We keep meeting survey crews and small film teams who drive to a job and can't get a big six-rotor drone into the car. I want to sell them a bare folding hexacopter frame, about 300 a year. They fit their own motors, electronics and camera. Opposite motors sit 950 mm apart and swing 17 inch propellers. Each motor gives up to 25 N, bolts to an M3 square of 30 mm and has three 3 mm leads, which must stay connected when the frame folds. The main board needs an M3 square of 30.5 mm.

Take-off mass is up to 7 kg. That includes a 2 kg battery strapped on top and a 2 kg camera and gimbal under the middle, with 300 mm clear below the hub. Keep the bare frame under 2.1 kg. A locked arm has to hold twice full thrust. It should survive a 3 g landing at full mass, even with half of that load on one corner of the undercarriage, and stand at least 450 mm wide from left to right. Folded, with battery and propellers off but 40 mm tall motors on, it goes into a 500 x 500 x 550 mm box. Folding is by hand, with no tools and nothing loose to lose. Arms should stay where you put them, and one lock shaking loose in the air must not let an arm drop. The pilot has to see which end is the front. It lives outdoors, in dust and wet grass.

We have the usual small workshop: saws, printers, a laser cutter, lathes, a press brake, mills and a router. Outside firms do castings, mouldings, springs, welding, plating and anodising for us.

The designer's answer:

## Loads to carry

- **Arm:** twice full thrust is 50 N. The rotor ends up 328 mm from the fold pivot, so the joint sees 50 × 0.328 = 16.4 N m, and half that in flight.
- **Landing:** 7 kg × 9.81 × 3 / 2 = 103 N. I use 105 N, all on one end of one foot.
- **Propellers:** six motors on a 950 mm circle stand 475 mm apart. A 17 inch propeller is 432 mm, which leaves 43 mm between tips.

## A metre of drone in a half-metre box

| Choice | Option | Result |
|---|---|---|
| Arms | Swing level by 90° | At best about 720 mm across, wherever the pivot sits; too wide |
| | Fold up | 300 clear + 15 to the pivot + 364 of arm = 679 mm, too tall on standing legs; thrust also works against the lock |
| | Pull out | Loose arms, leads unplugged |
| | **Fold down** | Fits, and thrust presses the arm onto its stop |
| Legs | Fixed, feet 450 apart | They cross the two hanging side arms |
| | **Swing in by 25°** | The arms hang outside them |
| Hub | One 5 mm plate, 36 mm wide at each arm | 50 N × 0.36 m, from the middle of the joint's screws, = 18 N m; that gives 120 MPa |
| | **Two plates, 38 mm apart** | 18 N m / 40.5 mm = 444 N in each, about 12 MPa at the weakest section |
| Arm lock | Sprung catch alone | 0.16 mm of play becomes 3 mm at the rotor |
| | **Screwed collar plus catch** | No play, and two separate holds |

The plates are 244 mm across, with six tabs to radius 134. The bottom one is 3 mm thick because it also bears the legs; the top one is 2 mm. A battery deck stands 38 mm higher on four standoffs.

## An arm that locks without play

A milled fork sits between the plates. The arm's socket has a tongue that turns in it on a 5 mm shoulder screw. Thrust presses the socket's shoulder onto the tips of the fork, about 8 mm above the pivot. At 16.4 N m that is about 2.05 kN, or 53 MPa in the screw in double shear.

The collar runs on an M27 x 1.5 thread of the socket. Screwed home, it encloses the last 7 mm of the fork and seats on the cheeks, also below the pivot, so the arm can't drop. Five turns (7.5 mm) free it, and it stays on the tube. An O-ring squeezed 17% on the tube adds drag against shaking loose; its hold under vibration has to be tested.

A cross bar, sprung with 3 to 7 N, snaps over the tongue's tail as the arm opens. If the collar loosens, the bar still holds the arm.

## A hinge that stays where it is put

An arm with its motor needs an estimated 0.95 N m to stay level. I set the hinge to 1.3 N m. Three nested disc springs (975 N) press the fork's cheeks onto two dry bronze flanges. At a friction of 0.3 and a mean radius of 4.4 mm, 1.3 N m takes 1,300 / (2 × 0.3 × 4.4) = 492 N. Closing the fork's play takes an estimated third of the spring force, so that play must be small. The flanges are therefore faced after pressing, to 0.05 mm under the fork's 19 mm.

## Legs under the side arms

Each leg hangs from a bracket under a side arm, splayed 26.5°, with its skid 350 mm from the pivot. In a landing it bears on a second shoulder screw, 30 mm down the leg: 105 × 156 / 30 = 546 N, or 14 MPa in double shear. A sprung bar in the leg snaps into a notch on either side of a tooth, so the leg is held both in flight and stowed.

## Pieces and how they are made

At 300 frames a year, machining from stock suits nearly everything. The hinge faces need cutting to 0.02 mm in any case.

| Piece | Material | Process |
|---|---|---|
| Hub plates, deck | Phenolic laminate | Routed from sheet; round inner corners |
| Arm, leg and skid tubes | Phenolic laminate | Sawn; arm and leg tubes drilled, arm ends turned to a lead-in |
| Joint body, leg bracket | Aluminium 6061-T6 | Milled, anodised |
| Arm socket | Aluminium 7075-T6 | Turned, then milled |
| Leg root | Aluminium 6061-T6 | Turned, then milled |
| Motor mount, clamp cap | Aluminium 7075-T6 | Milled |
| Collar, standoffs, knobs | Aluminium 6061-T6 | Turned |
| Catch bars | Stainless 420 | Turned, hardened, ground |
| Catch springs | Stainless 304 | Coiled |
| Tee sleeve | Stainless 304 | Sawn from tube |
| Skid tee | PA6-GF30 | Moulded, with draft |

Phenolic laminate is light, cuts cleanly and doesn't screen aerials. It is far weaker and softer than carbon laminate, and the check shows where that hurts. The tubes are 25 x 23 and 12 x 10 mm, both standard carbon sizes, so carbon can replace them at the same sizes.

The motor mount clamps the tube in two rings with four M2.5 screws. A 2 mm spring dowel sets its roll and reach. Two 4 x 4 mm rails carry the motor: 50 N × 35 mm gives 82 MPa. The two forward mounts are red and the other four black.

Bought parts are the shoulder screws, disc springs, flanged bushes, O-rings, dowels, press nuts, foam sleeves, end caps and common fasteners.

## Leads through the fold

The three leads run inside the tube and through a 10 x 8 mm opening in the socket. They bend over a smooth boss round the pivot, pass under the catch and leave by a 10 mm hole in the fork's rear wall. At a radius of about 9 mm, a quarter turn takes 14 mm of lead, so 15 mm of slack stays in the joint.

## Assembly and service

1. Press, ream and face the bushes. Bond and pin the tube, slide the collar on from the far end, then clamp the mount.
2. Join the arm to its fork, draw the nut up until the hinge holds 1.3 N m, and fit the catch.
3. Screw the arms and standoffs to the bottom plate, then the finished legs from below.
4. Close the hub with the top plate and fit the deck.

The leg brackets' screws enter nuts pressed into the bottom plate, so a leg comes off with the hub shut. The pivot nut takes up wear.

## Check against the brief

| Target | Verdict |
|---|---|
| 950 mm, 17 inch propellers | Met; 43 mm between tips |
| Motor and board squares | Met; 30 and 30.5 mm |
| Leads stay connected | Room and slack provided; wear in the fold to be tested |
| Battery on top, camera below | Strap slots on top; below, the camera has to share the board's square of holes, so the bottom plate still needs a pattern for it. Both 2 kg loads to be tested |
| 300 mm under the hub | Met; 342 mm below the screw heads |
| Frame under 2.1 kg | To be weighed; budget 1.7 kg, pieces add up to an estimated 1.9 kg |
| Twice full thrust | Met by calculation; tube 31 MPa of roughly 100, which leaves room for a threefold peak at the spigot's edge; screw 53 of about 620 in shear; mount 82 of about 500 |
| 3 g landing on one corner | **Missed**; see below |
| Stance 450 mm wide | Met; 518 mm between the skids |
| 500 x 500 x 550 box | Met; about 440 x 424 x 465 mm with motors |
| By hand, nothing loose | Met; five turns of each collar, at most 9.5 N on a catch, about 7 N at the motor to raise an arm, and every part stays on the frame |
| Arms stay put | To be tested; 1.3 N m set against 0.95 |
| One lock loose | Met; without the collar, the arm's weight puts 0.95 / 0.0165 = 58 N on the catch bar, 1.5 MPa in double shear |
| Front visible | Red mounts; to be tested at distance |
| Outdoors | Metal parts mostly anodised, stainless or zinc flake coated; cut laminate edges still need sealing; to be tested, also for the hinge's grip when wet |

**Skids.** A load at the middle of one foam sleeve bends the skid tube at the tee: 105 × 130 / 87.8 = 155 MPa. At the sleeve's outer end it is 225 MPa. Phenolic laminate bears roughly 100. With the load at that outer end, the leg tube also reaches about 54 MPa just past its upper spigot, before any peak at the spigot's edge; that leaves too little margin. Skids and legs need carbon tube before a fully loaded frame flies. The bottom plate round the brackets' screws and the moulded tee must also be worked out for this load.

**Soft arms.** At 7 GPa, full thrust bends an arm tube by about 4.5 mm. Vibration has to be tested, and carbon would cure this too.

**Fitting work.** The hinge depends on bushes faced to 0.02 mm and a nut set by feel against a measured pull.

**Folding order.** The legs must swing in before the side arms can hang.

design.py (build123d, millimetres) builds the pieces and their assembly, and ends with product, the parts list, where each made piece names the folder of its shop programs. Its other words: bodies: what moves as one, the first standing still; joins: how the copies of a body hold; joints: a tree, each at 0 in the pose drawn; after: joints that move first; holds_by: the pair that keeps a setting, or hand, or load; lifted: off the floor for this move; stops: copies that meet at the end of a range; springs: their two ends; order: each copy with the way it comes from, and how far; show: about six seconds of the product at work; comes_out: pulls right out; carries: the load of its use; yearly: how many are made in a year; spec: the ratings, loads, sizes and flows of such a product; tools: tool points with their payload; tolerances: datums, sizes and fits that matter, by piece. Part 1 of 2:

FILE: design.py
"""Folding hexacopter frame: a bare airframe with six arms that fold down and two legs that swing in."""
from math import cos, radians, sin, sqrt, tan

from build123d import *


# Layout
WHEELBASE = 950
ARMS = 6
RISE = 4  # the arms' slope toward their tips
PIVOT_R = 148  # from the hub's centre to an arm's pivot
PIVOT_UP = 12  # the pivot above the bottom plate
AXIS_UP = 4  # the arm's axis above its pivot
FOLD = 90
SPLAY = 26.5  # the legs' angle from plumb
LEG_FOLD = 25
LEG_R, LEG_DOWN = 103, 13  # a leg's pivot: from the hub's centre, under the bottom plate
LEG_L = 350  # from the leg's pivot to the skid's axis

# Threads and pins
M3, M3_CORE, M3_CLEAR = 3, 2.5, 3.4
M3_DEEP = 9.5  # drilled depth of the blind M3 holes
M4, M4_PITCH = 4, 0.7
SCREW_L, BRACKET_SCREW_L = 8, 10
WASHER_T, PIVOT_WASHER_T = 0.5, 0.8  # ISO 7089, M3 and M4
DOWEL_D, DOWEL_PLAY = 3, 0.1  # a cross pin is pressed into its spigot while the epoxy is wet, and ends flush with both walls of the tube
PIN_D, PIN_PLAY, PIVOT_SCREW_L, PIN_THREAD_L, PIN_NECK_L = 5, 0.03, 30, 8, 2  # shoulder screws 5 x 30 and 5 x 20 with M4 ends
PRESS_NUT_D, PRESS_NUT_H, PRESS_NUT_HOLE, PRESS_NUT_BITE = 5.6, 1.5, 4.2, 0.05  # M3 broaching nuts in the bottom plate
LEAD_IN = 0.3

# Hub plates and deck
PLATE_T, PLATE_D, HUB_GAP = 2, 244, 38
BOTTOM_T = 3  # the bottom plate also bears the legs
TAB_R, TAB_W, TAB_CORNER, TAB_ROOT = 134, 36, 2, 4
JOINT_SCREW_R, JOINT_SCREW_Y = (98, 130), 13
POST_R, POST_D = 68, 6
TOP_KITE = [(39, 7, 4), (68, 23, 4), (86, 14, 4)]  # half windows: (radius, half width, corner radius)
BOTTOM_KITE = [(35, 3, 3), (68, 23, 4), (86, 14, 4)]
CHEVRON = [(100, 0, 1), (94, 13, 1.1), (116, 0, 1.1)]
RAY_R, RAY_W = (25, 56), 8  # radial slots of the top plate, centre to centre
TIE_R, TIE_D, MAST_R = 13, 4, 100  # holes for cable ties and an aerial mast
CENTRE_D = 8  # cable hole of the bottom plate
STACK = 30.5  # standard square of flight controllers and distribution boards
DECK_L, DECK_W, DECK_CORNER = 182, 92, 5
DECK_POST_X, DECK_POST_Y = 86, 40
STRAP_X, STRAP_L, STRAP_NOTCH, STRAP_Y, STRAP_W = 46, 34, 8, 30, 3
MID_NOTCH_L, MID_NOTCH = 26, 3
DECK_WINDOW_X, DECK_WINDOW_L, DECK_WINDOW_W = 10, 10, 14
DECK_SLOT_X, DECK_SLOT_Y, DECK_SLOT_L, DECK_SLOT_W = 19, 8, 22, 4
DECK_HOLE_D = 20
END_SLOTS_X, END_SLOT_L = (71, 77, 84), 28
ROUTED_R = 1.5

# Joint body, about the arm's pivot
BODY_BACK, BODY_FRONT, BODY_W, BODY_WALL = -54, TAB_R - PIVOT_R, 32, 4
FORK_OUT = 29.5  # over the cheeks
STEP_X = BODY_FRONT + 1  # the post steps down to the cheeks beyond the end of the catch's slot
FORK_IN = 19  # between the cheeks
NOSE_DOWN, CHIN_X, NOSE_BLEND = 8, -8, 6.5
CROWN_X, CROWN_UP, CROWN_R, TIP_UP, NECK_UP = 2, 17, 15, 13.5, 12  # the top of a cheek swells over the pivot
SEAT_X, STOP_X = 7, 14  # along the arm: the collar's seat, the tips of the cheeks
TIP_D, TIP_RELIEF = 26.8, 2.5
FLOOR_Z, FLOOR_BACK, HOLLOW_R = -6, -20, 6.5
SIDE_WINDOWS = [(-34, -1.5, 24, 13), (-36.5, 15.5, 19, 14)]  # x, z, length, height
WINDOW_R, WINDOW_EDGE = 3.2, 0.5
WIRE_HOLES = [(-5, 10), (19.5, 8)]  # height and diameter in the rear wall

# Friction hinge: the pivot's shoulder ends inside the far cheek, so that three nested disc springs (975 N) press the cheeks
# onto the bushes' dry flanges.
DISCS, DISC_D, DISC_BORE, DISC_T, DISC_CONE, DISC_SET = 3, 10, 5.2, 0.5, 0.25, 0.19  # DIN 2093 A 10; the lock nut is drawn up until the hinge holds 1.3 N m
HINGE_PLAY = 0.05  # between the flanges and the cheeks, before the nut is drawn up
BUSH_OD, BUSH_PRESS, BUSH_L, BUSH_FLANGE, BUSH_T, BUSH_LEAD = 7, 0.03, 5, 12, 1, 0.5  # bronze flanged bush 5 x 7 x 5
# The bushes are sized last: once pressed in, both are reamed in line to 5 H7, and their flanges are faced until the width over them
# is the fork's less HINGE_PLAY, within 0.02.
FACED_T = 0.8  # a flange after facing

# Catch
CATCH_X, CATCH_Z, CATCH_TRAVEL = -16.5, 10, 6
CATCH_SLOT, CATCH_PLAY, CATCH_END_PLAY, LEDGE_PLAY = 5, 0.06, 0.4, 0.1
CATCH_STUD, CATCH_FLAT, CATCH_FLAT_L = 7, 1.5, 7
STUD_NECK_D, STUD_NECK_L = 2.3, 1.5
KNOB_D, KNOB_L, KNOB_EDGE = 10, 8, 1
GUIDE_D, GUIDE_L, GUIDE_THREAD_L, GUIDE_NECK_L, GUIDE_HOLE = 4, 40, 4, 1, 4.2  # a shoulder screw in the bar guides its spring
SPRING_D, SPRING_WIRE, SPRING_FREE, SPRING_COILS = 5.6, 0.6, 37, 14  # 3 to 7 N

# Arm socket, collar and tube
TUBE_D, TUBE_WALL = 25, 1
SPIGOT_D, SPIGOT_L, SPIGOT_BORE, SPIGOT_EDGE = 22.8, 28, 20, 0.6  # 0.1 of bond line
CROSS_PIN_IN = 7  # from the tube's end
THREAD_D, THREAD_PITCH, THREAD_END, THREAD_EDGE = 27, 1.5, 27, 1  # M27 x 1.5; the thread and the collar's seat are greased
COLLAR_TURNS, COLLAR_OFF = 5, 14  # turns that free the hinge, and that take the collar off its thread
COLLAR_D, COLLAR_L, LIP_D, LIP_L = 30, 32, 31, 2.5
MOUTH_D, MOUTH_L, RUN_OUT, LAND_D = 27.2, 8, (21, 25), 25.4  # inside the collar
DRAG_AT, DRAG_CORD, DRAG_GROOVE_D, DRAG_GROOVE_W = 30, 1.5, 27.5, 2  # an O-ring 25 x 1.5, squeezed 17% on the tube, keeps the collar from shaking loose
RAMP_L, RAMP_ANGLE, RAMP_BLEND, RAMP_EDGE = 1.5, 15, 2, 0.2
TAIL_X, SOCKET_FLOOR_X, BELLY = -19, 17, 6
WIRE_W, WIRE_R, HUMP_R = 10, 4, 7  # the motor leads' channel, its corners, and the boss round the pivot that they bend over
ARM_TUBE_L = 266

# Motor mount, about the rotor's axis
MOUNT_TIP, MOUNT_W, MOUNT_T, MOUNT_CORNER, RAIL_W = 36, 34, 4, 10, 4
RINGS = [(-67, -60), (-45, -35)]
RING_D, SPLIT = 30, 1
LUG_X, LUG_Y, LUG_D, LUG_BLEND = (-63.5, -41.5), 16, 7, 2.5
CLAMP_SCREW_D, CLAMP_SCREW_L, CLAMP_CLEAR, CLAMP_SPOT = 2.5, 10, 2.9, 5.2
SADDLE_WINDOW_W, MOUNT_WINDOW_R = 22, 2.2
CAP_LUG_T, CAP_RAIL_T = 5.5, 2.5
RIB_W, MOTOR_SLOT_W, MOTOR_SLOT_R, SHAFT_RELIEF = 6, 3.2, (9, 15.5), 10  # M3 motor patterns of 19 and 25
RIB_T, RIB_RELIEF_W = 2.5, 24  # the X is thinner than the rails, and the motor's screw heads lie under it
MOTOR_SQUARE, MOTOR_BOSS_D = 30, 8  # M3 motor pattern of 30 x 30
KEY_D, KEY_L = 2, 4  # a spring dowel, flush in the inner ring, grips its hole and sets the mount's roll and reach on the tube
KEY_FREE, KEY_WALL, KEY_TAPER, KEY_SLOT = 2.3, 0.4, 0.45, 0.24  # ISO 8752: its least diameter before fitting, its wall, its ends, and its slot as fitted
KEY_MOUTH = 2.5  # the dowel's hole in the tube is countersunk, as the collar's O-ring passes over it

# Leg bracket and root, about the leg's pivot
CHEEK_IN, CHEEK_OUT = [(-20, 13), (-20, 5, 2)], [(31.5, -25.5, 4.5), (25.5, 9, 2), (22.5, 13)]  # a cheek's corners, inboard and outboard
CHEEK_DOWN, CHEEK_CORNER = 36, 3  # its lowest corner, along the leg
BRACKET_W, BRACKET_IN, ROOT_PLAY = 20, 12, 0.1  # over the cheeks and between them
FLANGE_T, FLANGE_W, FLANGE_END, FLANGE_CORNER = 4, 50, 17, 4  # under the bottom plate
BRACKET_SCREW_R, BRACKET_SCREW_Y = (88, 115), 21  # driven from below, so that a leg comes off with the hub shut
HEAD_ROOM_D, HEAD_ROOM_DEEP = 6.5, 2  # for the joint's screw heads, with a hole for their key
PIERCINGS = [(20.5, 0.5, 5), (21.5, -7, 3.5)]  # x, z, diameter
STOP_DOWN, STOP_OUT = 30, 14.5  # the stop screw, which bears a landing: along the leg, outboard of it
ROOT_TOP, ROOT_SHOULDER, ROOT_END = 9.5, 37, 40

# Leg catch: a sprung bar in the root snaps into a notch of the cheeks on either side of a tooth, in flight and stowed
LEG_CATCH_DOWN, TOOTH_DOWN, TOOTH_EDGE, NOTCH_W, NOTCH_R = 20, 22.8, 0.5, 5.1, 2.1
LEG_SLOT_UP = 4.5  # the slot runs on upward, so that the bar goes in over its free spring
POCKET_D, POCKET_DOWN, LEG_SPRING_FREE, LEG_SPRING_COILS = 6.2, 38, 20, 9  # 3.5 to 9.5 N

# Tee and skid
TEE_NECK, TEE_BOLT_UP, TEE_BOLT_L = 10, 18, 35
TEE_BOSS_D, TEE_L, DRAFT = 17.5, 32, 1
TEE_SPIGOT_L, TEE_CORE_D = 40, 19  # bonded in the leg, for the 21 N m of a landing on one end of the skid
SLEEVE_D, SLEEVE_WALL, SLEEVE_HOLE = 5, 0.8, 5.1  # the bolt backs up the bond, and clamps on this sleeve, not on the tube
TEE_PLAY, CORE_DRAFT = 0.05, 0.5  # play at the middle of the glued bore; draft of the hollows
SKID_D, SKID_L = 12, 420
FOAM_D, FOAM_L, FOAM_EDGE = 35, 116, 1.5
FOAM_RINGS, FOAM_PITCH, RING_GROOVE_R, RING_GROOVE_DEEP = 6, 16, 1.5, 0.5
CAP_D, CAP_L, CAP_EDGE = 15, 8, 2
FOAM_BORE, CAP_BORE, CAP_END = 11, 11.4, 2  # both stretch over the skid

# Sizes that follow
PITCH_ANGLE = 360 / ARMS
LEG_Z = FOAM_D / 2 + LEG_L * cos(radians(SPLAY))
BOTTOM_Z = LEG_Z + LEG_DOWN
TOP_Z = BOTTOM_Z + BOTTOM_T + HUB_GAP
DECK_Z = TOP_Z + PLATE_T + HUB_GAP
PIVOT_Z = BOTTOM_Z + BOTTOM_T + PIVOT_UP
BODY_TOP = HUB_GAP - PIVOT_UP
MOUNT_TOP = SPLIT / 2 + MOUNT_T
MOTOR_X = (WHEELBASE / 2 - PIVOT_R + (AXIS_UP + MOUNT_TOP) * sin(radians(RISE))) / cos(radians(RISE))
LEG_TUBE_L = LEG_L - ROOT_END - TEE_NECK
TONGUE_W, ROOT_W = FORK_IN - 2 * FACED_T - HINGE_PLAY, BRACKET_IN - ROOT_PLAY
DISC_STACK = DISCS * DISC_T + DISC_CONE - DISC_SET
BAR_D, BAR_L, LEG_BAR_L = CATCH_SLOT - CATCH_PLAY, BODY_W + CATCH_END_PLAY, BRACKET_W + CATCH_END_PLAY
SPRING_L = CATCH_X - CATCH_FLAT - BODY_BACK - BODY_WALL
LEG_SPRING_L = POCKET_DOWN - LEG_CATCH_DOWN - CATCH_FLAT
KEY_AT = MOTOR_X + LUG_X[0] - THREAD_END  # from the root end of the tube
RAMP_D = TUBE_D - 2 * RAMP_L * tan(radians(RAMP_ANGLE))  # at its small end, under the bore of the O-ring in its groove
CAP_FRONT = LUG_X[1] + LUG_D / 2
WEB_Z = LEG_DOWN - FLANGE_T
STOWED = SPLAY - LEG_FOLD
CAP_Y = SKID_L / 2 + CAP_END - CAP_L
BASE = (Align.CENTER, Align.CENTER, Align.MIN)
HUNG = (Align.CENTER, Align.CENTER, Align.MAX)


def turned(x, y, angle):
    """The point (x, y) turned about the origin."""
    a = radians(angle)
    return (x * cos(a) - y * sin(a), x * sin(a) + y * cos(a))


def around(points):
    """The points repeated at each arm."""
    return [turned(x, y, k * PITCH_ANGLE) for k in range(ARMS) for x, y in points]


def mirrored(x, y):
    return [(x, y), (-x, y), (-x, -y), (x, -y)]


def outline(corners):
    """A face through corners (x, y) or (x, y, radius), counterclockwise."""
    with BuildSketch() as face:
        Polygon(*[c[:2] for c in corners], align=None)
        for x, y, *radius in corners:
            if any(radius):
                fillet(face.vertices().sort_by_distance((x, y, 0))[0], radius[0])
    return face.sketch


def both_sides(half):
    """The corners of an outline that is symmetric about x, from those on its +y side."""
    return [(x, -y, r) for x, y, r in half if y] + half[::-1]


JOINT_HOLES = [(r, side * JOINT_SCREW_Y) for r in JOINT_SCREW_R for side in (1, -1)]
BRACKET_HOLES = [(r, side * BRACKET_SCREW_Y) for r in BRACKET_SCREW_R for side in (1, -1)]
HUB_HOLES = around(JOINT_HOLES) + around([(POST_R, 0)])
LEG_HOLES = BRACKET_HOLES + [(-x, -y) for x, y in BRACKET_HOLES]
DECK_HOLES = mirrored(DECK_POST_X, DECK_POST_Y)
STACK_HOLES = mirrored(STACK / 2, STACK / 2)
TIE_HOLES = around([(TIE_R, 0)]) + [(0, MAST_R), (0, -MAST_R)]
BODY_HOLES = [(x - PIVOT_R, y) for x, y in JOINT_HOLES]
FLANGE_HOLES = [(x - LEG_R, y) for x, y in BRACKET_HOLES]
HEAD_ROOMS = [(x - LEG_R, y) for x, y in JOINT_HOLES[:2]]
LUGS = [(x, side * LUG_Y) for x in LUG_X for side in (1, -1)]
MOTOR_HOLES = mirrored(MOTOR_SQUARE / 2, MOTOR_SQUARE / 2)
STOP_AT = turned(STOP_OUT, -STOP_DOWN, SPLAY)


# ---------------------------------------------------------------- hub


def plate_outline():
    with BuildSketch() as plate:
        Circle(PLATE_D / 2)
        for k in range(ARMS // 2):
            Rectangle(2 * TAB_R, TAB_W, rotation=k * PITCH_ANGLE)
        corners = plate.vertices().group_by(lambda v: round(Vector(v).length))
        fillet(corners[-1], TAB_CORNER)
        fillet(corners[0], TAB_ROOT)
    return plate.sketch


def plate_window(half):
    """A window midway between the first two arms."""
    return outline(both_sides(half)).rotate(Axis.Z, PITCH_ANGLE / 2)


def ray_slot():
    with BuildSketch() as slot:
        with Locations((sum(RAY_R) / 2, 0)):
            SlotCenterToCenter(RAY_R[1] - RAY_R[0], RAY_W)
    return slot.sketch


def hub_plate(thickness, windows, holes):
    rim = plate_outline()
    with BuildPart() as plate:
        with BuildSketch():
            add(rim)
            with PolarLocations(0, ARMS):
                for window in windows:
                    add(window, mode=Mode.SUBTRACT)
        extrude(amount=thickness)
        for d, places in holes:
            with Locations(*places):
                Hole(d / 2)
    return plate.part


def make_top_plate():
    return hub_plate(PLATE_T, [plate_window(TOP_KITE), ray_slot()], [(M3_CLEAR, HUB_HOLES + DECK_HOLES), (TIE_D, TIE_HOLES)])


def make_bottom_plate():
    return hub_plate(BOTTOM_T, [plate_window(BOTTOM_KITE), plate_window(CHEVRON)], [(M3_CLEAR, HUB_HOLES + STACK_HOLES), (PRESS_NUT_HOLE, LEG_HOLES), (CENTRE_D, [(0, 0)])])


def deck_outline():
    with BuildSketch() as deck:
        RectangleRounded(DECK_L, DECK_W, DECK_CORNER)
        with Locations(*mirrored(STRAP_X, DECK_W / 2)):
            Rectangle(STRAP_L, 2 * STRAP_NOTCH, mode=Mode.SUBTRACT)
        with Locations((0, DECK_W / 2), (0, -DECK_W / 2)):
            Rectangle(MID_NOTCH_L, 2 * MID_NOTCH, mode=Mode.SUBTRACT)
        fillet(deck.vertices().filter_by(lambda v: abs(v.X) < STRAP_X + STRAP_L), ROUTED_R - 0.1)
    return deck.sketch


def deck_windows():
    with BuildSketch() as windows:
        with Locations(*mirrored(STRAP_X, STRAP_Y)):
            SlotOverall(STRAP_L, STRAP_W)
        with Locations(*mirrored(DECK_WINDOW_X, STRAP_Y)):
            RectangleRounded(DECK_WINDOW_L, DECK_WINDOW_W, ROUTED_R)
        with Locations(*mirrored(DECK_SLOT_X, DECK_SLOT_Y)):
            SlotOverall(DECK_SLOT_L, DECK_SLOT_W)
        with Locations((STRAP_X, 0), (-STRAP_X, 0)):
            Circle(DECK_HOLE_D / 2)
        with Locations(*[(side * x, 0) for x in END_SLOTS_X for side in (1, -1)]):
            SlotOverall(END_SLOT_L, STRAP_W, rotation=90)
    return windows.sketch


def make_deck():
    rim, windows = deck_outline(), deck_windows()
    with BuildPart() as deck:
        extrude(rim, PLATE_T)
        extrude(windows, PLATE_T, mode=Mode.SUBTRACT)
        with Locations(*DECK_HOLES):
            Hole(M3_CLEAR / 2)
    return deck.part


def make_standoff():
    with BuildPart() as rod:
        Cylinder(POST_D / 2, HUB_GAP, align=BASE)
        chamfer(rod.edges().filter_by(GeomType.CIRCLE), LEAD_IN)
        with Locations(Plane.XY.offset(HUB_GAP), Plane.YX):
            Hole(M3 / 2, M3_DEEP)
    return rod.part


# ---------------------------------------------------------------- folding joint

ARM_PLANE = Plane.YZ.rotated((0, -RISE, 0))  # square to the arm, through its pivot


def body_side():
    """The joint body from the side: a post between the plates, and a nose along the arm."""
    return outline([
        (BODY_BACK, -PIVOT_UP), (BODY_FRONT, -PIVOT_UP), (*turned(CHIN_X, -NOSE_DOWN, RISE), NOSE_BLEND),
        turned(STOP_X - TIP_RELIEF, -NOSE_DOWN, RISE), turned(STOP_X, 1, RISE), turned(STOP_X, TIP_UP, RISE),
        (*turned(CROWN_X, CROWN_UP, RISE), CROWN_R), (BODY_FRONT, NECK_UP, NOSE_BLEND), (BODY_FRONT, BODY_TOP), (BODY_BACK, BODY_TOP)])


def body_windows():
    with BuildSketch() as windows:
        for x, z, length, height in SIDE_WINDOWS:
            with Locations((x, z)):
                RectangleRounded(length, height, WINDOW_R)
    return windows.sketch


def catch_slot():
    with BuildSketch() as slot:
        with Locations((CATCH_X - CATCH_TRAVEL / 2, CATCH_Z)):
            SlotOverall(CATCH_TRAVEL + BAR_D, CATCH_SLOT)
    return slot.sketch


def body_hollow():
    """The post is hollow from top to bottom."""
    back, half = BODY_BACK + BODY_WALL, BODY_W / 2 - BODY_WALL
    return outline([(back, -half, HOLLOW_R), (FLOOR_BACK, -half, HOLLOW_R), (FLOOR_BACK, half, HOLLOW_R), (back, half, HOLLOW_R)])


def body_channel():
    """From the hollow out between the cheeks."""
    back, front = FLOOR_BACK - HOLLOW_R, 2 * STOP_X
    return outline([(back, -FORK_IN / 2), (front, -FORK_IN / 2), (front, FORK_IN / 2), (back, FORK_IN / 2)])


def make_joint_body():
    side, windows, slot, channel, hollow = body_side(), body_windows(), catch_slot(), body_channel(), body_hollow()
    with BuildPart() as body:
        with BuildSketch(Plane.XZ):
            add(side)
            add(windows, mode=Mode.SUBTRACT)
        extrude(amount=BODY_W / 2, both=True)
        chamfer([edge for face in body.faces().filter_by(Axis.Y) for rim in face.inner_wires() for edge in rim.edges()], WINDOW_EDGE)
        with BuildSketch(Plane.XZ):
            add(slot)
            Circle(PIN_D / 2)
        extrude(amount=BODY_W, both=True, mode=Mode.SUBTRACT)
        with BuildSketch(Plane.YZ.offset(STEP_X)):  # the nose is narrower than the post
            Rectangle(2 * BODY_W, 2 * HUB_GAP)
            Rectangle(FORK_OUT, 2 * HUB_GAP, mode=Mode.SUBTRACT)
        extrude(amount=HUB_GAP, mode=Mode.SUBTRACT)
        with BuildSketch(Plane.XY.offset(FLOOR_Z)):
            add(channel)
        extrude(amount=HUB_GAP, mode=Mode.SUBTRACT)
        extrude(hollow, HUB_GAP, both=True, mode=Mode.SUBTRACT)
        with BuildSketch(ARM_PLANE.offset(-BELLY)):  # the floor's end is the folded arm's stop
            Rectangle(FORK_IN, HUB_GAP)
        extrude(amount=HUB_GAP, mode=Mode.SUBTRACT)
        with BuildSketch(ARM_PLANE.offset(SEAT_X)):  # round tips, which the collar encloses
            Rectangle(2 * BODY_W, 2 * HUB_GAP)
            with Locations((0, AXIS_UP)):
                Circle(TIP_D / 2, mode=Mode.SUBTRACT)
        extrude(amount=STOP_X, mode=Mode.SUBTRACT)
        with Locations(*[(x, y, z) for x, y in BODY_HOLES for z in (BODY_TOP - M3_DEEP, -PIVOT_UP)]):
            Cylinder(M3 / 2, M3_DEEP, align=BASE, mode=Mode.SUBTRACT)
        with BuildSketch(Plane.YZ.offset(BODY_BACK)):
            for z, d in [(CATCH_Z, GUIDE_HOLE), *WIRE_HOLES]:
                with Locations((0, z)):
                    Circle(d / 2)
        extrude(amount=BODY_WALL + HOLLOW_R, mode=Mode.SUBTRACT)
    return body.part


def tongue_side():
    """The socket's tongue from the side: a belly, a cam that pushes the catch back, and the level ledge that it snaps over."""
    ledge = CATCH_Z - CATCH_SLOT / 2 - LEDGE_PLAY
    tip, throat = turned(TAIL_X, ledge, -RISE), turned(CATCH_X + 2, ledge, -RISE)
    top = AXIS_UP + TUBE_D / 2 + 1
    return outline([(STOP_X, -BELLY), (STOP_X, top), (-2, top), (*throat, 4.5), (*tip, 0.8), (TAIL_X + 2, -0.5, 6), (-2.5, -BELLY, 6)])


def wire_way():
    """The room for the motor leads: between the ears of the tongue, over the pivot's boss and through the socket's floor."""
    side = outline([(STOP_X, HUMP_R), (STOP_X, TUBE_D), (-TUBE_D, TUBE_D), (-TUBE_D, -TUBE_D), (-HUMP_R, -TUBE_D), (-HUMP_R, HUMP_R, HUMP_R)])
    with BuildPart() as room:
        with BuildSketch(Plane.XZ):
            add(side)
        extrude(amount=WIRE_W / 2, both=True)
        fillet(room.faces().filter_by(Axis.Y).edges().filter_by(lambda e: e.center().X >= -HUMP_R - 0.01 and -TUBE_D < e.center().Z <= HUMP_R + 0.01), WIRE_R)
        with BuildSketch(Plane.YZ.offset(STOP_X)):
            with Locations((0, HUMP_R + WIRE_R)):
                SlotOverall(WIRE_W, 2 * WIRE_R)
        extrude(amount=SOCKET_FLOOR_X - STOP_X + 0.5)
    return room.part


def make_arm_socket():
    side, leads = tongue_side(), wire_way()
    end, r = THREAD_END + SPIGOT_L, THREAD_D / 2
    section = outline([
        (TAIL_X, 0), (SOCKET_FLOOR_X, 0), (SOCKET_FLOOR_X, SPIGOT_BORE / 2), (end, SPIGOT_BORE / 2),
        (end, SPIGOT_D / 2 - SPIGOT_EDGE), (end - SPIGOT_EDGE, SPIGOT_D / 2), (THREAD_END, SPIGOT_D / 2), (THREAD_END, r - THREAD_EDGE),
        (THREAD_END - THREAD_EDGE, r), (STOP_X, r), (STOP_X, TUBE_D / 2), (TAIL_X, TUBE_D / 2)])
    with BuildPart() as socket:
        with BuildSketch(Plane.XZ):
            with Locations((0, AXIS_UP)):
                add(section)
        revolve(axis=Axis((0, 0, AXIS_UP), (1, 0, 0)))
        with BuildSketch(Plane.XZ):
            with Locations((STOP_X, 0)):
                Rectangle(2 * TUBE_D, 2 * TUBE_D, align=(Align.MAX, Align.CENTER))
            add(side, mode=Mode.SUBTRACT)
        extrude(amount=TUBE_D, both=True, mode=Mode.SUBTRACT)
        with BuildSketch(Plane.YZ.offset(STOP_X)):  # flats for the bushes' flanges
            Rectangle(2 * TUBE_D, 2 * TUBE_D)
            Rectangle(TONGUE_W, 2 * TUBE_D, mode=Mode.SUBTRACT)
        extrude(amount=-2 * TUBE_D, mode=Mode.SUBTRACT)
        add(leads, mode=Mode.SUBTRACT)
        with BuildSketch(Plane.XZ):
            Circle(BUSH_OD / 2)
            with Locations((THREAD_END + CROSS_PIN_IN, AXIS_UP)):
                Circle(DOWEL_D / 2)
        extrude(amount=TUBE_D, both=True, mode=Mode.SUBTRACT)
    return socket.part


def make_lock_collar():
    lip, waist, mouth, thread, land = LIP_D / 2, COLLAR_D / 2, MOUTH_D / 2, THREAD_D / 2, LAND_D / 2
    slope = 2 * (lip - waist)
    section = outline([
        (mouth + LEAD_IN, 0), (lip, 0), (lip, LIP_L), (waist, LIP_L + slope), (waist, COLLAR_L - LIP_L - slope), (lip, COLLAR_L - LIP_L),
        (lip, COLLAR_L - LEAD_IN), (lip - LEAD_IN, COLLAR_L), (land, COLLAR_L), (land, RUN_OUT[1]), (mouth, RUN_OUT[1]), (mouth, RUN_OUT[0]),
        (thread, RUN_OUT[0]), (thread, MOUTH_L), (mouth, MOUTH_L), (mouth, LEAD_IN)])
    with BuildPart() as collar:
        with BuildSketch(Plane.XZ):
            add(section)
        revolve(axis=Axis.Z)
        with Locations((0, 0, DRAG_AT)):
            Cylinder(DRAG_GROOVE_D / 2, DRAG_GROOVE_W, mode=Mode.SUBTRACT)
    return collar.part


def catch_bar(length):
    """A bar with a stud at each end, and a flat for its spring."""
    with BuildPart() as bar:
        Cylinder(M3 / 2, length + 2 * CATCH_STUD)
        chamfer(bar.edges().filter_by(GeomType.CIRCLE), LEAD_IN)
        Cylinder(M3, length + 2 * STUD_NECK_L, mode=Mode.SUBTRACT)
        Cylinder(STUD_NECK_D / 2, length + 2 * STUD_NECK_L)
        Cylinder(BAR_D / 2, length)
        with Locations((-CATCH_FLAT, 0, 0)):
            Box(BAR_D, BAR_D, CATCH_FLAT_L, align=(Align.MAX, Align.CENTER, Align.CENTER), mode=Mode.SUBTRACT)
    return bar.part


def make_catch_bar():
    plain = catch_bar(BAR_L)
    with BuildPart() as bar:
        add(plain)
        with Locations(Plane.YZ):  # tapped for the guide
            Hole(M3 / 2)
    return bar.part


def make_catch_knob():
    with BuildPart() as knob:
        Cylinder(KNOB_D / 2, KNOB_L, align=BASE)
        chamfer(knob.edges().filter_by(GeomType.CIRCLE), KNOB_EDGE)
        Hole(M3 / 2)
    return knob.part


def coil(length):
    """A spring's envelope at its fitted length."""
    with BuildPart() as spring:
        Cylinder(SPRING_D / 2, length, align=BASE)
        Hole(SPRING_D / 2 - SPRING_WIRE)
    return spring.part


def make_catch_spring():
    return coil(SPRING_L)


def tube(d, length, holes=(), wall=TUBE_WALL):
    """Tube on z = 0, with cross holes (height, diameter, plane)."""
    with BuildPart() as pipe:
        Cylinder(d / 2, length, align=BASE)
        Hole(d / 2 - wall)
        for z, hole, plane in holes:
            with BuildSketch(plane):
                with Locations((0, z)):
                    Circle(hole / 2)
            extrude(amount=d, both=True, mode=Mode.SUBTRACT)
    return pipe.part


def make_arm_tube():
    r, bore = TUBE_D / 2, TUBE_D / 2 - TUBE_WALL
    wall = outline([
        (bore, 0), (RAMP_D / 2, 0, RAMP_EDGE), (r, RAMP_L, RAMP_BLEND),
        (r, ARM_TUBE_L - RAMP_L, RAMP_BLEND), (RAMP_D / 2, ARM_TUBE_L, RAMP_EDGE), (bore, ARM_TUBE_L)])
    with BuildPart() as pipe:
        with BuildSketch(Plane.XZ):
            add(wall)
        revolve(axis=Axis.Z)
        with Locations(Plane.XZ.shift_origin((0, 0, CROSS_PIN_IN))):
            Hole((DOWEL_D + DOWEL_PLAY) / 2)
        with Locations(*[Plane((side * r, 0, KEY_AT), z_dir=(side, 0, 0)) for side in (1, -1)]):
            CounterSinkHole((KEY_D + DOWEL_PLAY) / 2, KEY_MOUTH / 2, r, counter_sink_angle=90)
    return pipe.part


# ---------------------------------------------------------------- motor mount


def with_lugs(rails, bosses=()):
    """The rails' outline with the four screw lugs, and any bosses, blended in."""
    with BuildSketch() as plan:
        add(rails)
        with Locations(*LUGS):
            Circle(LUG_D / 2)
        for boss in bosses:
            with Locations(boss):
                Circle(MOTOR_BOSS_D / 2)
        fillet(plan.vertices().filter_by(lambda v: abs(abs(v.Y) - MOUNT_W / 2) < 0.01 and v.X < MOTOR_SQUARE / 2 + MOTOR_BOSS_D), LUG_BLEND)
    return plan.sketch


def mount_outline():
    back, half = RINGS[0][0], MOUNT_W / 2
    rails = [(back, LUG_Y, 0), (LUG_X[0], LUG_Y, 0), (LUG_X[0], half, 0), (MOUNT_TIP, half, MOUNT_CORNER)]
    return with_lugs(outline(both_sides(rails)), MOTOR_HOLES)


def cap_outline():
    back, half = RINGS[0][0], MOUNT_W / 2
    rails = [(back, LUG_Y, 0), (LUG_X[0], LUG_Y, 0), (LUG_X[0], half, 0), (LUG_X[1], half, 0), (LUG_X[1], LUG_Y, 0), (CAP_FRONT, LUG_Y, 0)]
    return with_lugs(outline(both_sides(rails)))


def mount_windows():
    """The four windows between the X of ribs and the rails."""
    apex, half, end = RIB_W / sqrt(2), MOUNT_W / 2 - RAIL_W, MOUNT_TIP - RAIL_W
    outer = outline(both_sides([(apex, 0, 8), (apex + half, half, 3), (end, half, MOUNT_CORNER - RAIL_W)]))
    inner = outline(both_sides([(RINGS[1][1], half, MOUNT_WINDOW_R), (-apex - half, half, 3), (-apex, 0, 8)]))
    side = outline([(0, apex, 5), (half - apex, half, 1.6), (apex - half, half, 1.6)])
    return [outer, inner, side, side.rotate(Axis.Z, 180)]


def motor_slots():
    with BuildSketch() as slots:
        with PolarLocations(sum(MOTOR_SLOT_R) / 2, 4, 45):
            SlotCenterToCenter(MOTOR_SLOT_R[1] - MOTOR_SLOT_R[0], MOTOR_SLOT_W)
    return slots.sketch


def saddle_window():
    with BuildSketch() as window:
        with Locations(((RINGS[0][1] + RINGS[1][0]) / 2, 0)):
            RectangleRounded(RINGS[1][0] - RINGS[0][1], SADDLE_WINDOW_W, MOUNT_WINDOW_R)
    return window.sketch


def make_motor_mount():
    rim, windows, slots, saddle = mount_outline(), mount_windows(), motor_slots(), saddle_window()
    back, front = RINGS[0][0], RINGS[1][1]
    with BuildPart() as mount:
        with BuildSketch(Plane.XY.offset(SPLIT / 2)):
            add(rim)
            for window in (*windows, slots):
                add(window, mode=Mode.SUBTRACT)
            Circle(SHAFT_RELIEF / 2, mode=Mode.SUBTRACT)
            with Locations(*MOTOR_HOLES):
                Circle(MOTOR_SLOT_W / 2, mode=Mode.SUBTRACT)
        extrude(amount=MOUNT_T)
        with Locations((0, 0, MOUNT_TOP - RIB_T)):
            Box(2 * RIB_RELIEF_W, RIB_RELIEF_W, MOUNT_T, align=HUNG, mode=Mode.SUBTRACT)
        with BuildSketch(Plane.YZ.offset(back)):
            Circle(RING_D / 2)
            split(bisect_by=Plane.ZX.offset(MOUNT_TOP))
        extrude(amount=front - back)
        with BuildSketch(Plane.YZ.offset(back)):
            Circle(TUBE_D / 2)
        extrude(amount=front - back + MOUNT_WINDOW_R, mode=Mode.SUBTRACT)
        extrude(saddle, RING_D, mode=Mode.SUBTRACT)
        with Locations(*[(x, y, RING_D / 2) for x, y in LUGS]):
            CounterBoreHole(CLAMP_CLEAR / 2, CLAMP_SPOT / 2, RING_D / 2 - MOUNT_TOP)
        with Locations((LUG_X[0], 0, RING_D / 2)):
            Hole(KEY_D / 2)
    return mount.part


def make_clamp_cap():
    """The lower half clamp, drawn with its straps up."""
    rim = cap_outline()
    back, front = RINGS[0][0], CAP_FRONT
    with BuildPart() as cap:
        with BuildSketch(Plane.XY.offset(SPLIT / 2)):
            add(rim)
        extrude(amount=CAP_LUG_T)
        with BuildSketch(Plane.YZ.offset(back)):
            Circle(RING_D / 2)
            split(bisect_by=Plane.ZX.offset(SPLIT / 2 + CAP_LUG_T))
        extrude(amount=front - back)
        with Locations((RINGS[0][1], 0, SPLIT / 2 + CAP_RAIL_T)):
            Box(RINGS[1][0] - RINGS[0][1], 2 * MOUNT_W, RING_D, align=(Align.MIN, Align.CENTER, Align.MIN), mode=Mode.SUBTRACT)
        with BuildSketch(Plane.YZ.offset(back)):
            Circle(TUBE_D / 2)
        extrude(amount=front - back, mode=Mode.SUBTRACT)
        with Locations(*LUGS):
            Hole(CLAMP_SCREW_D / 2)
    return cap.part


# ---------------------------------------------------------------- landing gear


def flange_outline():
    back, half = CHEEK_IN[0][0], FLANGE_W / 2
    return outline([(back, -half, FLANGE_CORNER), (FLANGE_END, -half, FLANGE_CORNER), (FLANGE_END, half, FLANGE_CORNER), (back, half, FLANGE_CORNER)])


def cheek_outline():
    """A cheek, with the catch's notches in its lower edge; the stowed one is open inboard, where the root's heel is the stop."""
    half, floor = NOTCH_W / 2, LEG_CATCH_DOWN - BAR_D / 2
    stowed = [(-half - 1, floor, CHEEK_CORNER), (half, floor, NOTCH_R), (half, TOOTH_DOWN, TOOTH_EDGE)]
    flight = [(-half, TOOTH_DOWN, TOOTH_EDGE), (-half, floor, NOTCH_R), (half, floor, NOTCH_R), (half, CHEEK_DOWN, CHEEK_CORNER)]
    edge = [(*turned(x, -down, angle), r) for angle, notch in ((STOWED, stowed), (SPLAY, flight)) for x, down, r in notch]
    return outline(CHEEK_IN + edge + CHEEK_OUT)


def make_leg_bracket():
    cheek, flange = cheek_outline(), flange_outline()
    with BuildPart() as bracket:
        with BuildSketch(Plane.XZ):
            add(cheek)
            for x, z, d in [(0, 0, PIN_D), (*STOP_AT, PIN_D), *PIERCINGS]:
                with Locations((x, z)):
                    Circle(d / 2, mode=Mode.SUBTRACT)
        extrude(amount=BRACKET_W / 2, both=True)
        with BuildSketch(Plane.XY.offset(WEB_Z)):
            add(flange)
        extrude(amount=FLANGE_T)
        with Locations((0, 0, WEB_Z)):
            Box(2 * FLANGE_W, BRACKET_IN, FLANGE_W, align=HUNG, mode=Mode.SUBTRACT)
        with Locations(*[(x, y, LEG_DOWN) for x, y in FLANGE_HOLES]):
            Hole(M3_CLEAR / 2, FLANGE_T)
        with Locations(*[(x, y, LEG_DOWN) for x, y in HEAD_ROOMS]):
            CounterBoreHole(M3_CLEAR / 2, HEAD_ROOM_D / 2, HEAD_ROOM_DEEP, FLANGE_T)
    return bracket.part


def root_side():
    """The leg root's tongue from the side: a heel that meets the bracket's web when stowed, and a flat that bears on the stop screw in flight."""
    inboard, flat = -TUBE_D / 2 - 1, STOP_OUT - (PIN_D - PIN_PLAY) / 2
    heel, crown = turned(inboard, WEB_Z, -STOWED), turned(1, WEB_Z, -STOWED)
    return outline([(inboard, -ROOT_SHOULDER), (flat, -ROOT_SHOULDER), (flat, crown[1] - flat * tan(radians(SPLAY + 10)), 4), (*crown, 6), heel])


def root_slot():
    with BuildSketch() as slot:
        with Locations((0, -LEG_CATCH_DOWN + (LEG_SLOT_UP - CATCH_TRAVEL) / 2)):
            SlotOverall(LEG_SLOT_UP + CATCH_TRAVEL + BAR_D, CATCH_SLOT, rotation=90)
    return slot.sketch


def make_leg_root():
    side, slot = root_side(), root_slot()
    end, r = -ROOT_END - SPIGOT_L, SPIGOT_D / 2
    section = outline([
        (POCKET_D / 2, ROOT_TOP), (POCKET_D / 2, -POCKET_DOWN), (0, -POCKET_DOWN), (0, -ROOT_END), (SPIGOT_BORE / 2, -ROOT_END),
        (SPIGOT_BORE / 2, end), (r - SPIGOT_EDGE, end), (r, end + SPIGOT_EDGE), (r, -ROOT_END), (TUBE_D / 2, -ROOT_END), (TUBE_D / 2, ROOT_TOP)])
    with BuildPart() as root:
        with BuildSketch(Plane.XZ):
            add(section)
        revolve(axis=Axis.Z)
        with BuildSketch(Plane.XZ):
            with Locations((0, -ROOT_SHOULDER)):
                Rectangle(2 * TUBE_D, 2 * TUBE_D, align=(Align.CENTER, Align.MIN))
            add(side, mode=Mode.SUBTRACT)
            add(slot)
            Circle(PIN_D / 2)
            with Locations((0, -ROOT_END - CROSS_PIN_IN)):
                Circle(DOWEL_D / 2)
        extrude(amount=TUBE_D, both=True, mode=Mode.SUBTRACT)
        with BuildSketch(Plane.XY.offset(-ROOT_SHOULDER)):
            Rectangle(2 * TUBE_D, 2 * TUBE_D)
            Rectangle(2 * TUBE_D, ROOT_W, mode=Mode.SUBTRACT)
        extrude(amount=2 * TUBE_D, mode=Mode.SUBTRACT)
    return root.part


def make_leg_catch_bar():
    return catch_bar(LEG_BAR_L)


def make_leg_catch_spring():
    return coil(LEG_SPRING_L)


def make_leg_tube():
    return tube(TUBE_D, LEG_TUBE_L, [(LEG_TUBE_L - CROSS_PIN_IN, DOWEL_D + DOWEL_PLAY, Plane.XZ), (TEE_BOLT_UP - TEE_NECK, SLEEVE_HOLE, Plane.YZ)])


def tee_core(top):
    """The hollow of the tee's neck, up to top."""
    r = TEE_CORE_D / 2 - (TEE_NECK + TEE_SPIGOT_L) * tan(radians(CORE_DRAFT))
    with BuildPart() as core:
        with BuildSketch(Plane.XZ):
            with BuildLine():
                RadiusArc((0, -r), (r, 0), -r)
                Polyline((r, 0), (r + top * tan(radians(CORE_DRAFT)), top), (0, top), (0, -r))
            make_face()
        revolve(axis=Axis.Z)
    return core.part


def tee_outside():
    ball, r, top = TUBE_D / 2, SPIGOT_D / 2, TEE_NECK + TEE_SPIGOT_L
    with BuildPart() as tee:
        with BuildSketch(Plane.XZ):
            with BuildLine():
                RadiusArc((0, -ball), (ball, 0), -ball)
                Polyline((ball, 0), (ball, TEE_NECK), (r, TEE_NECK), (r, top - SPIGOT_EDGE), (r - SPIGOT_EDGE, top), (0, top), (0, -ball))
            make_face()
        revolve(axis=Axis.Z)
        with BuildSketch(Plane.XZ):
            Circle(TEE_BOSS_D / 2)
        extrude(amount=TEE_L / 2, both=True, taper=DRAFT)
    return tee.part


def tee_bore():
    with BuildPart() as bore:
        with BuildSketch(Plane.XZ):
            Circle((SKID_D + TEE_PLAY) / 2)
        extrude(amount=TEE_L / 2, both=True, taper=-CORE_DRAFT)
    return bore.part


def make_skid_tee():
    outside, core, bore = tee_outside(), tee_core(TEE_NECK + TEE_SPIGOT_L), tee_bore()
    with BuildPart() as tee:
        add(outside)
        add(core, mode=Mode.SUBTRACT)
        add(bore, mode=Mode.SUBTRACT)
        with Locations(Plane.YZ.shift_origin((0, 0, TEE_BOLT_UP))):
            Hole(SLEEVE_HOLE / 2)
    return tee.part


def make_tee_sleeve():
    return tube(SLEEVE_D, TUBE_D, wall=SLEEVE_WALL)


def make_skid_tube():
    return tube(SKID_D, SKID_L)


# ---------------------------------------------------------------- standard parts


def make_button_screw(d, length, head, high, key):
    """ISO 7380."""
    rim, top = (head / 2, d / 10), (0.43 * d, high)
    with BuildPart() as screw:
        with BuildSketch(Plane.XZ):
            with BuildLine():
                Polyline(top, (0, high), (0, -length), (d / 2, -length), (d / 2, 0), (head / 2, 0), rim)
                RadiusArc(rim, top, -d)
            make_face()
        revolve(axis=Axis.Z)
        with BuildSketch(Plane.XY.offset(high)):
            RegularPolygon(key / 2, 6, major_radius=False)
        extrude(amount=-d / 3, mode=Mode.SUBTRACT)
    return screw.part


def make_cap_screw(d, length, head, key):
    """ISO 4762."""
    with BuildPart() as screw:
        Cylinder(head / 2, d, align=BASE)
        chamfer(screw.edges().sort_by(Axis.Z)[-1], d / 10)
        Cylinder(d / 2, length, align=HUNG)
        with BuildSketch(Plane.XY.offset(d)):
            RegularPolygon(key / 2, 6, major_radius=False)
        extrude(amount=-d / 2, mode=Mode.SUBTRACT)
    return screw.part


def make_lock_nut(d, flats, height, insert):
    with BuildPart() as nut:
        with BuildSketch():
            RegularPolygon(flats / 2, 6, major_radius=False)
        extrude(amount=height)
        Cylinder(0.47 * flats, height + insert, align=BASE)
        Hole(d / 2)
    return nut.part


def make_shoulder_screw(d, length, head, high, key, m, thread_l, neck_l):
    """The head stands on z = 0; under the shoulder a neck leads to the thread."""
    with BuildPart() as screw:
        Cylinder(head / 2, high, align=BASE)
        chamfer(screw.edges().sort_by(Axis.Z)[-1], LEAD_IN)
        Cylinder(d / 2, length, align=HUNG)
        with Locations((0, 0, -length)):
            Cylinder(0.37 * m, neck_l, align=HUNG)
        with Locations((0, 0, -length - neck_l)):
            Cylinder(m / 2, thread_l - neck_l, align=HUNG)
        chamfer(screw.edges().sort_by(Axis.Z)[0], LEAD_IN)
        with BuildSketch(Plane.XY.offset(high)):
            RegularPolygon(key / 2, 6, major_radius=False)
        extrude(amount=-high / 2, mode=Mode.SUBTRACT)
    return screw.part


def make_press_nut():
    """Its knurled shank broaches itself into the plate."""
    with BuildPart() as nut:
        Cylinder(PRESS_NUT_D / 2, PRESS_NUT_H, align=BASE)
        Cylinder((PRESS_NUT_HOLE + PRESS_NUT_BITE) / 2, PRESS_NUT_H, align=HUNG)
        Hole(M3 / 2)
    return nut.part


def make_washer(d, bore, thickness):
    with BuildPart() as washer:
        Cylinder(d / 2, thickness, align=BASE)
        Hole(bore / 2)
    return washer.part


def make_disc_spring():
    """Drawn free; the pivot screw's head presses the stack by DISC_SET."""
    section = outline([(DISC_D / 2, 0), (DISC_D / 2, DISC_T), (DISC_BORE / 2, DISC_T + DISC_CONE), (DISC_BORE / 2, DISC_CONE)])
    with BuildPart() as disc:
        with BuildSketch(Plane.XZ):
            add(section)
        revolve(axis=Axis.Z)
    return disc.part


def make_dowel(d, length):
    """ISO 2338."""
    with BuildPart() as dowel:
        Cylinder(d / 2, length, align=BASE)
        chamfer(dowel.edges().filter_by(GeomType.CIRCLE), d / 10)
    return dowel.part


def make_spring_dowel():
    """ISO 8752, drawn pressed into its hole, with the slot across the arm."""
    with BuildPart() as dowel:
        Cylinder(KEY_D / 2, KEY_L, align=BASE)
        chamfer(dowel.edges().filter_by(GeomType.CIRCLE), KEY_TAPER, KEY_WALL / 2)
        Hole(KEY_D / 2 - KEY_WALL)
        with Locations((0, -KEY_D / 2)):
            Box(KEY_SLOT, KEY_D, KEY_L, align=BASE, mode=Mode.SUBTRACT)
    return dowel.part


def make_flanged_bush():
    """Drawn as it is reamed and faced in the socket."""
    with BuildPart() as bush:
        Cylinder((BUSH_OD + BUSH_PRESS) / 2, BUSH_L - BUSH_T, align=HUNG)
        chamfer(bush.edges().sort_by(Axis.Z)[0], BUSH_LEAD)
        Cylinder(BUSH_FLANGE / 2, FACED_T, align=BASE)
        Hole(PIN_D / 2)
        chamfer(bush.edges().group_by(Axis.Z)[-1], LEAD_IN)
    return bush.part


def make_drag_ring():
    with BuildPart() as ring:
        Torus((TUBE_D + DRAG_CORD) / 2, DRAG_CORD / 2)
    return ring.part


def make_foam_sleeve():
    bore, r = FOAM_BORE / 2, FOAM_D / 2
    section = outline([(bore, 0), (r, 0, FOAM_EDGE), (r, FOAM_L, FOAM_EDGE), (bore, FOAM_L)])
    with BuildPart() as sleeve:
        with BuildSketch(Plane.XZ):
            add(section)
            with Locations((r + RING_GROOVE_R - RING_GROOVE_DEEP, FOAM_L / 2)), GridLocations(0, FOAM_PITCH, 1, FOAM_RINGS):
                Circle(RING_GROOVE_R, mode=Mode.SUBTRACT)
        revolve(axis=Axis.Z)
    return sleeve.part


def make_end_cap():
    with BuildPart() as cap:
        with BuildSketch():
            Circle(CAP_D / 2)
        extrude(amount=CAP_L, taper=DRAFT)
        fillet(cap.edges().sort_by(Axis.Z)[-1], CAP_EDGE)
        Cylinder(CAP_BORE / 2, CAP_L - CAP_END, align=BASE, mode=Mode.SUBTRACT)
    return cap.part


# ---------------------------------------------------------------- places

ALONG_X, UPSIDE_DOWN = Rot(0, 90, 0), Rot(180, 0, 0)
ROOTS = [Rot(0, 0, k * PITCH_ANGLE) * Pos(PIVOT_R, 0, PIVOT_Z) for k in range(ARMS)]  # level, at each arm's pivot
SOCKETS = [root * Rot(0, -RISE, 0) for root in ROOTS]  # x along the arm
AXES = [socket * Pos(0, 0, AXIS_UP) for socket in SOCKETS]
MOTORS = [axis * Pos(MOTOR_X, 0, 0) for axis in AXES]
CATCHES = [root * Pos(CATCH_X, 0, CATCH_Z) for root in ROOTS]
BLACK_ARMS = 4  # the last two arms point forward and have the red mounts
HIPS = [Rot(0, 0, a) * Pos(LEG_R, 0, LEG_Z) for a in (0, 180)]  # right, left
LEGS = [hip * Rot(0, -SPLAY, 0) for hip in HIPS]  # z up the leg
TEES = [leg * Pos(0, 0, -LEG_L) for leg in LEGS]
LEG_CATCHES = [leg * Pos(0, 0, -LEG_CATCH_DOWN) * Rot(0, -90, 0) for leg in LEGS]  # x up the leg
LEG_PINS = [hip * Pos(x, 0, z) * Rot(0, 0, a) for hip, a in zip(HIPS, (180, 0)) for x, z in ((0, 0), STOP_AT)]  # pivot and stop of each leg, y forward


def beside(place, y):
    """At y across a joint, with z pointing away from its middle."""
    return place * Pos(0, y, 0) * Rot(-90 if y > 0 else 90, 0, 0)


def across(place, length):
    """The start of a rod of that length which lies centred across a joint."""
    return place * Pos(0, -length / 2, 0) * Rot(-90, 0, 0)


def pairs(places, y):
    return [beside(place, side * y) for place in places for side in (1, -1)]

NUT_SEATS = [beside(root, -FORK_OUT / 2) for root in ROOTS] + [beside(pin, -BRACKET_W / 2) for pin in LEG_PINS]
BOLTS = [tee * Pos(0, 0, TEE_BOLT_UP) * Rot(0, 0, -90) for tee in TEES]  # y outboard

if __name__ == "__main__":
    standoff, joint_body, arm_socket, lock_collar = make_standoff(), make_joint_body(), make_arm_socket(), make_lock_collar()
    arm_bar, catch_knob, catch_spring = make_catch_bar(), make_catch_knob(), make_catch_spring()
    leg_bar, leg_spring = make_leg_catch_bar(), make_leg_catch_spring()
    arm_tube, motor_mount, clamp_cap = make_arm_tube(), make_motor_mount(), make_clamp_cap()
    leg_root, leg_tube, skid_tee, skid_tube = make_leg_root(), make_leg_tube(), make_skid_tee(), make_skid_tube()
    leg_bracket, tee_sleeve, foam_sleeve, end_cap = make_leg_bracket(), make_tee_sleeve(), make_foam_sleeve(), make_end_cap()
    screw, bracket_screw = [make_button_screw(M3, length, 5.7, 1.65, 2) for length in (SCREW_L, BRACKET_SCREW_L)]
    pivot_screw, leg_screw = [make_shoulder_screw(PIN_D - PIN_PLAY, length, 9, 4, 2.5, M4, PIN_THREAD_L, PIN_NECK_L) for length in (PIVOT_SCREW_L, BRACKET_W)]
    guide = make_shoulder_screw(GUIDE_D, GUIDE_L, 6, 3, 2, M3, GUIDE_THREAD_L, GUIDE_NECK_L)
    disc, bush, pivot_washer, pivot_nut = make_disc_spring(), make_flanged_bush(), make_washer(9, 4.3, PIVOT_WASHER_T), make_lock_nut(M4, 7, 3.2, 1.8)
    cross_pin, key, drag_ring, press_nut = make_dowel(DOWEL_D, TUBE_D), make_spring_dowel(), make_drag_ring(), make_press_nut()
    clamp_screw, tee_bolt = make_button_screw(CLAMP_SCREW_D, CLAMP_SCREW_L, 4.7, 1.4, 1.5), make_cap_screw(M3, TEE_BOLT_L, 5.5, 2.5)
    washer, tee_nut = make_washer(7, 3.2, WASHER_T), make_lock_nut(M3, 5.5, 2.4, 1.6)

    assembly = Compound(children=[
        Pos(0, 0, BOTTOM_Z) * make_bottom_plate(),  # Bottom plate-1
        Pos(0, 0, TOP_Z) * make_top_plate(),  # Top plate-1
        Pos(0, 0, DECK_Z) * make_deck(),  # Deck-1
        *[Pos(x, y, BOTTOM_Z + BOTTOM_T) * standoff for x, y in around([(POST_R, 0)])],  # Standoff
        *[Pos(x, y, TOP_Z + PLATE_T) * standoff for x, y in DECK_HOLES],  # Standoff
        *[root * joint_body for root in ROOTS],  # Joint body
        *[socket * arm_socket for socket in SOCKETS],  # Arm socket
        *[place * bush for place in pairs(SOCKETS, TONGUE_W / 2)],  # Pivot bush
        *[axis * Pos(SEAT_X, 0, 0) * ALONG_X * lock_collar for axis in AXES],  # Lock collar
        *[axis * Pos(SEAT_X + DRAG_AT, 0, 0) * ALONG_X * drag_ring for axis in AXES],  # Collar ring
        *[axis * Pos(THREAD_END, 0, 0) * ALONG_X * arm_tube for axis in AXES],  # Arm tube
        *[across(axis * Pos(THREAD_END + CROSS_PIN_IN, 0, 0), TUBE_D) * cross_pin for axis in AXES],  # Cross pin
        *[across(leg * Pos(0, 0, -ROOT_END - CROSS_PIN_IN), TUBE_D) * cross_pin for leg in LEGS],  # Cross pin
        *[beside(root, FORK_OUT / 2 + k * DISC_T) * disc for root in ROOTS for k in range(DISCS)],  # Disc spring
        *[beside(root, FORK_OUT / 2 + DISC_STACK) * pivot_screw for root in ROOTS],  # Pivot screw
        *[beside(pin, BRACKET_W / 2) * leg_screw for pin in LEG_PINS],  # Leg screw
        *[seat * pivot_washer for seat in NUT_SEATS],  # Pivot washer
        *[seat * Pos(0, 0, PIVOT_WASHER_T) * pivot_nut for seat in NUT_SEATS],  # Pivot nut
        *[catch * Rot(-90, 0, 0) * arm_bar for catch in CATCHES],  # Catch bar
        *[place * catch_knob for place in pairs(CATCHES, BAR_L / 2) + pairs(LEG_CATCHES, LEG_BAR_L / 2)],  # Catch knob
        *[catch * Pos(-CATCH_FLAT - GUIDE_L, 0, 0) * Rot(0, -90, 0) * guide for catch in CATCHES],  # Catch guide, thread lock
        *[catch * Pos(-CATCH_FLAT - SPRING_L, 0, 0) * ALONG_X * catch_spring for catch in CATCHES],  # Catch spring
        *[motor * motor_mount for motor in MOTORS[:BLACK_ARMS]],  # Black motor mount
        *[motor * motor_mount for motor in MOTORS[BLACK_ARMS:]],  # Red motor mount
        *[motor * UPSIDE_DOWN * clamp_cap for motor in MOTORS[:BLACK_ARMS]],  # Black clamp cap
        *[motor * UPSIDE_DOWN * clamp_cap for motor in MOTORS[BLACK_ARMS:]],  # Red clamp cap
        *[motor * Pos(LUG_X[0], 0, RING_D / 2 - KEY_L) * key for motor in MOTORS],  # Mount dowel
        *[motor * Pos(x, y, MOUNT_TOP) * clamp_screw for motor in MOTORS for x, y in LUGS],  # Clamp screw, thread lock
        *[hip * leg_bracket for hip in HIPS],  # Leg bracket
        *[leg * leg_root for leg in LEGS],  # Leg root
        *[catch * Rot(-90, 0, 0) * leg_bar for catch in LEG_CATCHES],  # Leg catch bar
        *[leg * Pos(0, 0, -POCKET_DOWN) * leg_spring for leg in LEGS],  # Leg catch spring
        *[tee * Pos(0, 0, TEE_NECK) * leg_tube for tee in TEES],  # Leg tube
        *[tee * skid_tee for tee in TEES],  # Skid tee
        *[across(bolt, TUBE_D) * tee_sleeve for bolt in BOLTS],  # Tee sleeve
        *[place * washer for place in pairs(BOLTS, TUBE_D / 2)],  # Tee washer
        *[beside(bolt, TUBE_D / 2 + WASHER_T) * tee_bolt for bolt in BOLTS],  # Tee bolt
        *[beside(bolt, -TUBE_D / 2 - WASHER_T) * tee_nut for bolt in BOLTS],  # Tee nut
        *[across(tee, SKID_L) * skid_tube for tee in TEES],  # Skid tube
        *[place * foam_sleeve for place in pairs(TEES, CAP_Y - FOAM_L)],  # Foam sleeve
        *[place * end_cap for place in pairs(TEES, CAP_Y)],  # End cap
        *[Pos(x, y, BOTTOM_Z) * UPSIDE_DOWN * screw for x, y in HUB_HOLES],  # Bottom screw, thread lock
        *[Pos(x, y, TOP_Z + PLATE_T) * screw for x, y in HUB_HOLES],  # Top screw, thread lock
        *[Pos(x, y, BOTTOM_Z + BOTTOM_T) * press_nut for x, y in LEG_HOLES],  # Press nut
        *[Pos(x, y, BOTTOM_Z - FLANGE_T) * UPSIDE_DOWN * bracket_screw for x, y in LEG_HOLES],  # Bracket screw, thread lock
        *[Pos(x, y, TOP_Z) * UPSIDE_DOWN * screw for x, y in DECK_HOLES],  # Deck screw, thread lock
        *[Pos(x, y, DECK_Z + PLATE_T) * screw for x, y in DECK_HOLES],  # Deck screw, thread lock
    ])


# ---------------------------------------------------------------- product


def point(place, x=0, y=0, z=0):
    return [round(v, 3) for v in (place * Pos(x, y, z)).position]


def way(place, x, y, z):
    return [round(v, 6) for v in (place * Pos(x, y, z)).position - place.position]


def copies(name, first, count=1):
    return [f"{name}-{n}" for n in range(first, first + count)]


def put(names, direction=None, travel=0):
    names = [names] if isinstance(names, str) else names
    return {"put": names, "from": direction, "travel": travel} if direction else {"put": names}


def mount_of(n):
    """The motor mount and clamp cap of arm n."""
    colour, k = ("Black", n) if n <= BLACK_ARMS else ("Red", n - BLACK_ARMS)
    return f"{colour} motor mount-{k}", f"{colour} clamp cap-{k}"


def nut_steps(n, direction):
    return [put(f"Pivot washer-{n}", direction, 15), put(f"Pivot nut-{n}", direction, 15)]


def knobs_of(n):
    """The knobs of catch n; those of the legs follow those of the arms."""
    return copies("Catch knob", 2 * n - 1, 2)


def arm_steps(n):
    root, socket = ROOTS[n - 1], SOCKETS[n - 1]
    out, up, down, left, right = way(socket, 1, 0, 0), way(socket, 0, 0, 1), way(socket, 0, 0, -1), way(root, 0, 1, 0), way(root, 0, -1, 0)
    mount, cap = mount_of(n)
    return [
        {"group": f"collar {n}", "steps": [put(f"Lock collar-{n}"), put(f"Collar ring-{n}", out, 10)]},
        {"group": f"mount {n}", "steps": [put(mount), put(f"Mount dowel-{n}", up, 10)]},
        {"group": f"pivot {n}", "steps": [put(f"Pivot screw-{n}"), *[put(disc, right, 45) for disc in copies("Disc spring", DISCS * (n - 1) + 1, DISCS)[::-1]]]},
        {"group": f"boom {n}", "steps": [
            put(f"Arm socket-{n}"), put(f"Pivot bush-{2 * n - 1}", left, 15), put(f"Pivot bush-{2 * n}", right, 15),
            put(f"Arm tube-{n}", out, 40), put(f"Cross pin-{n}", left, 30), put(f"@collar {n}", out, ARM_TUBE_L + 30),
            put(f"@mount {n}", up, 20), put(cap, down, 20), put(copies("Clamp screw, thread lock", 4 * n - 3, 4), up, 25)]},
        # The collar is left backed off until the pivot screw is in, and the spring is squeezed by 5 to go in
        {"group": f"arm {n}", "steps": [
            put(f"Joint body-{n}"), put(f"@boom {n}", out, 45), put(f"@pivot {n}", left, 45), *nut_steps(n, right),
            put(f"Catch bar-{n}", left, 50), put(f"Catch spring-{n}", UP, 25), put(f"Catch guide, thread lock-{n}", way(root, -1, 0, 0), 50),
            *[put(knob, side, 15) for knob, side in zip(knobs_of(n), (left, right))]]}]


def leg_steps(n):
    leg = LEGS[n - 1]
    up, down, outboard, inboard = way(leg, 0, 0, 1), way(leg, 0, 0, -1), way(leg, 1, 0, 0), way(leg, -1, 0, 0)
    sides = (way(leg, 0, 1, 0), way(leg, 0, -1, 0))
    ends = list(zip((2 * n - 1, 2 * n), sides))
    return [
        {"group": f"skid {n}", "steps": [
            put(f"Skid tee-{n}"), put(f"Skid tube-{n}", REAR, SKID_L / 2 + 30),
            *[put(f"Foam sleeve-{k}", side, FOAM_L + 15) for k, side in ends], *[put(f"End cap-{k}", side, 15) for k, side in ends]]},
        {"group": f"strut {n}", "steps": [
            put(f"Leg root-{n}"), put(f"Leg tube-{n}", down, 40), put(f"Cross pin-{ARMS + n}", REAR, 30), put(f"@skid {n}", down, TEE_SPIGOT_L + 15),
            put(f"Tee sleeve-{n}", outboard, 30), put(f"Tee washer-{2 * n - 1}", outboard, 15), put(f"Tee bolt-{n}", outboard, 40),
            put(f"Tee washer-{2 * n}", inboard, 15), put(f"Tee nut-{n}", inboard, 15),
            put(f"Leg catch spring-{n}", up, 55), {"put": [f"Leg catch bar-{n}"], "path": [way(leg, 0, 0, LEG_SLOT_UP), way(leg, 0, 35, 0)]},
            *[put(knob, side, 15) for knob, side in zip(knobs_of(ARMS + n), sides)]]},
        {"group": f"gear {n}", "steps": [
            put(f"Leg bracket-{n}"), put(f"@strut {n}", down, 50),
            *[step for k in (2 * n - 1, 2 * n) for step in (put(f"Leg screw-{k}", FRONT, 35), *nut_steps(ARMS + k, REAR))]]}]


def made(folder, material, finish, **more):
    return {"folder": folder, "material": material, "finish": finish, **more}


def bought(name, finish="stainless steel", **more):
    return {"bought": name, "finish": finish, **more}


def blackened(name):
    """A stainless fastener with a black oxide finish."""
    return bought(name, "blackened steel", material=STAINLESS)


def thread(male, d, pitch, start, end):
    return {"male": male, "d": d, "pitch": pitch, "from": start, "to": end}
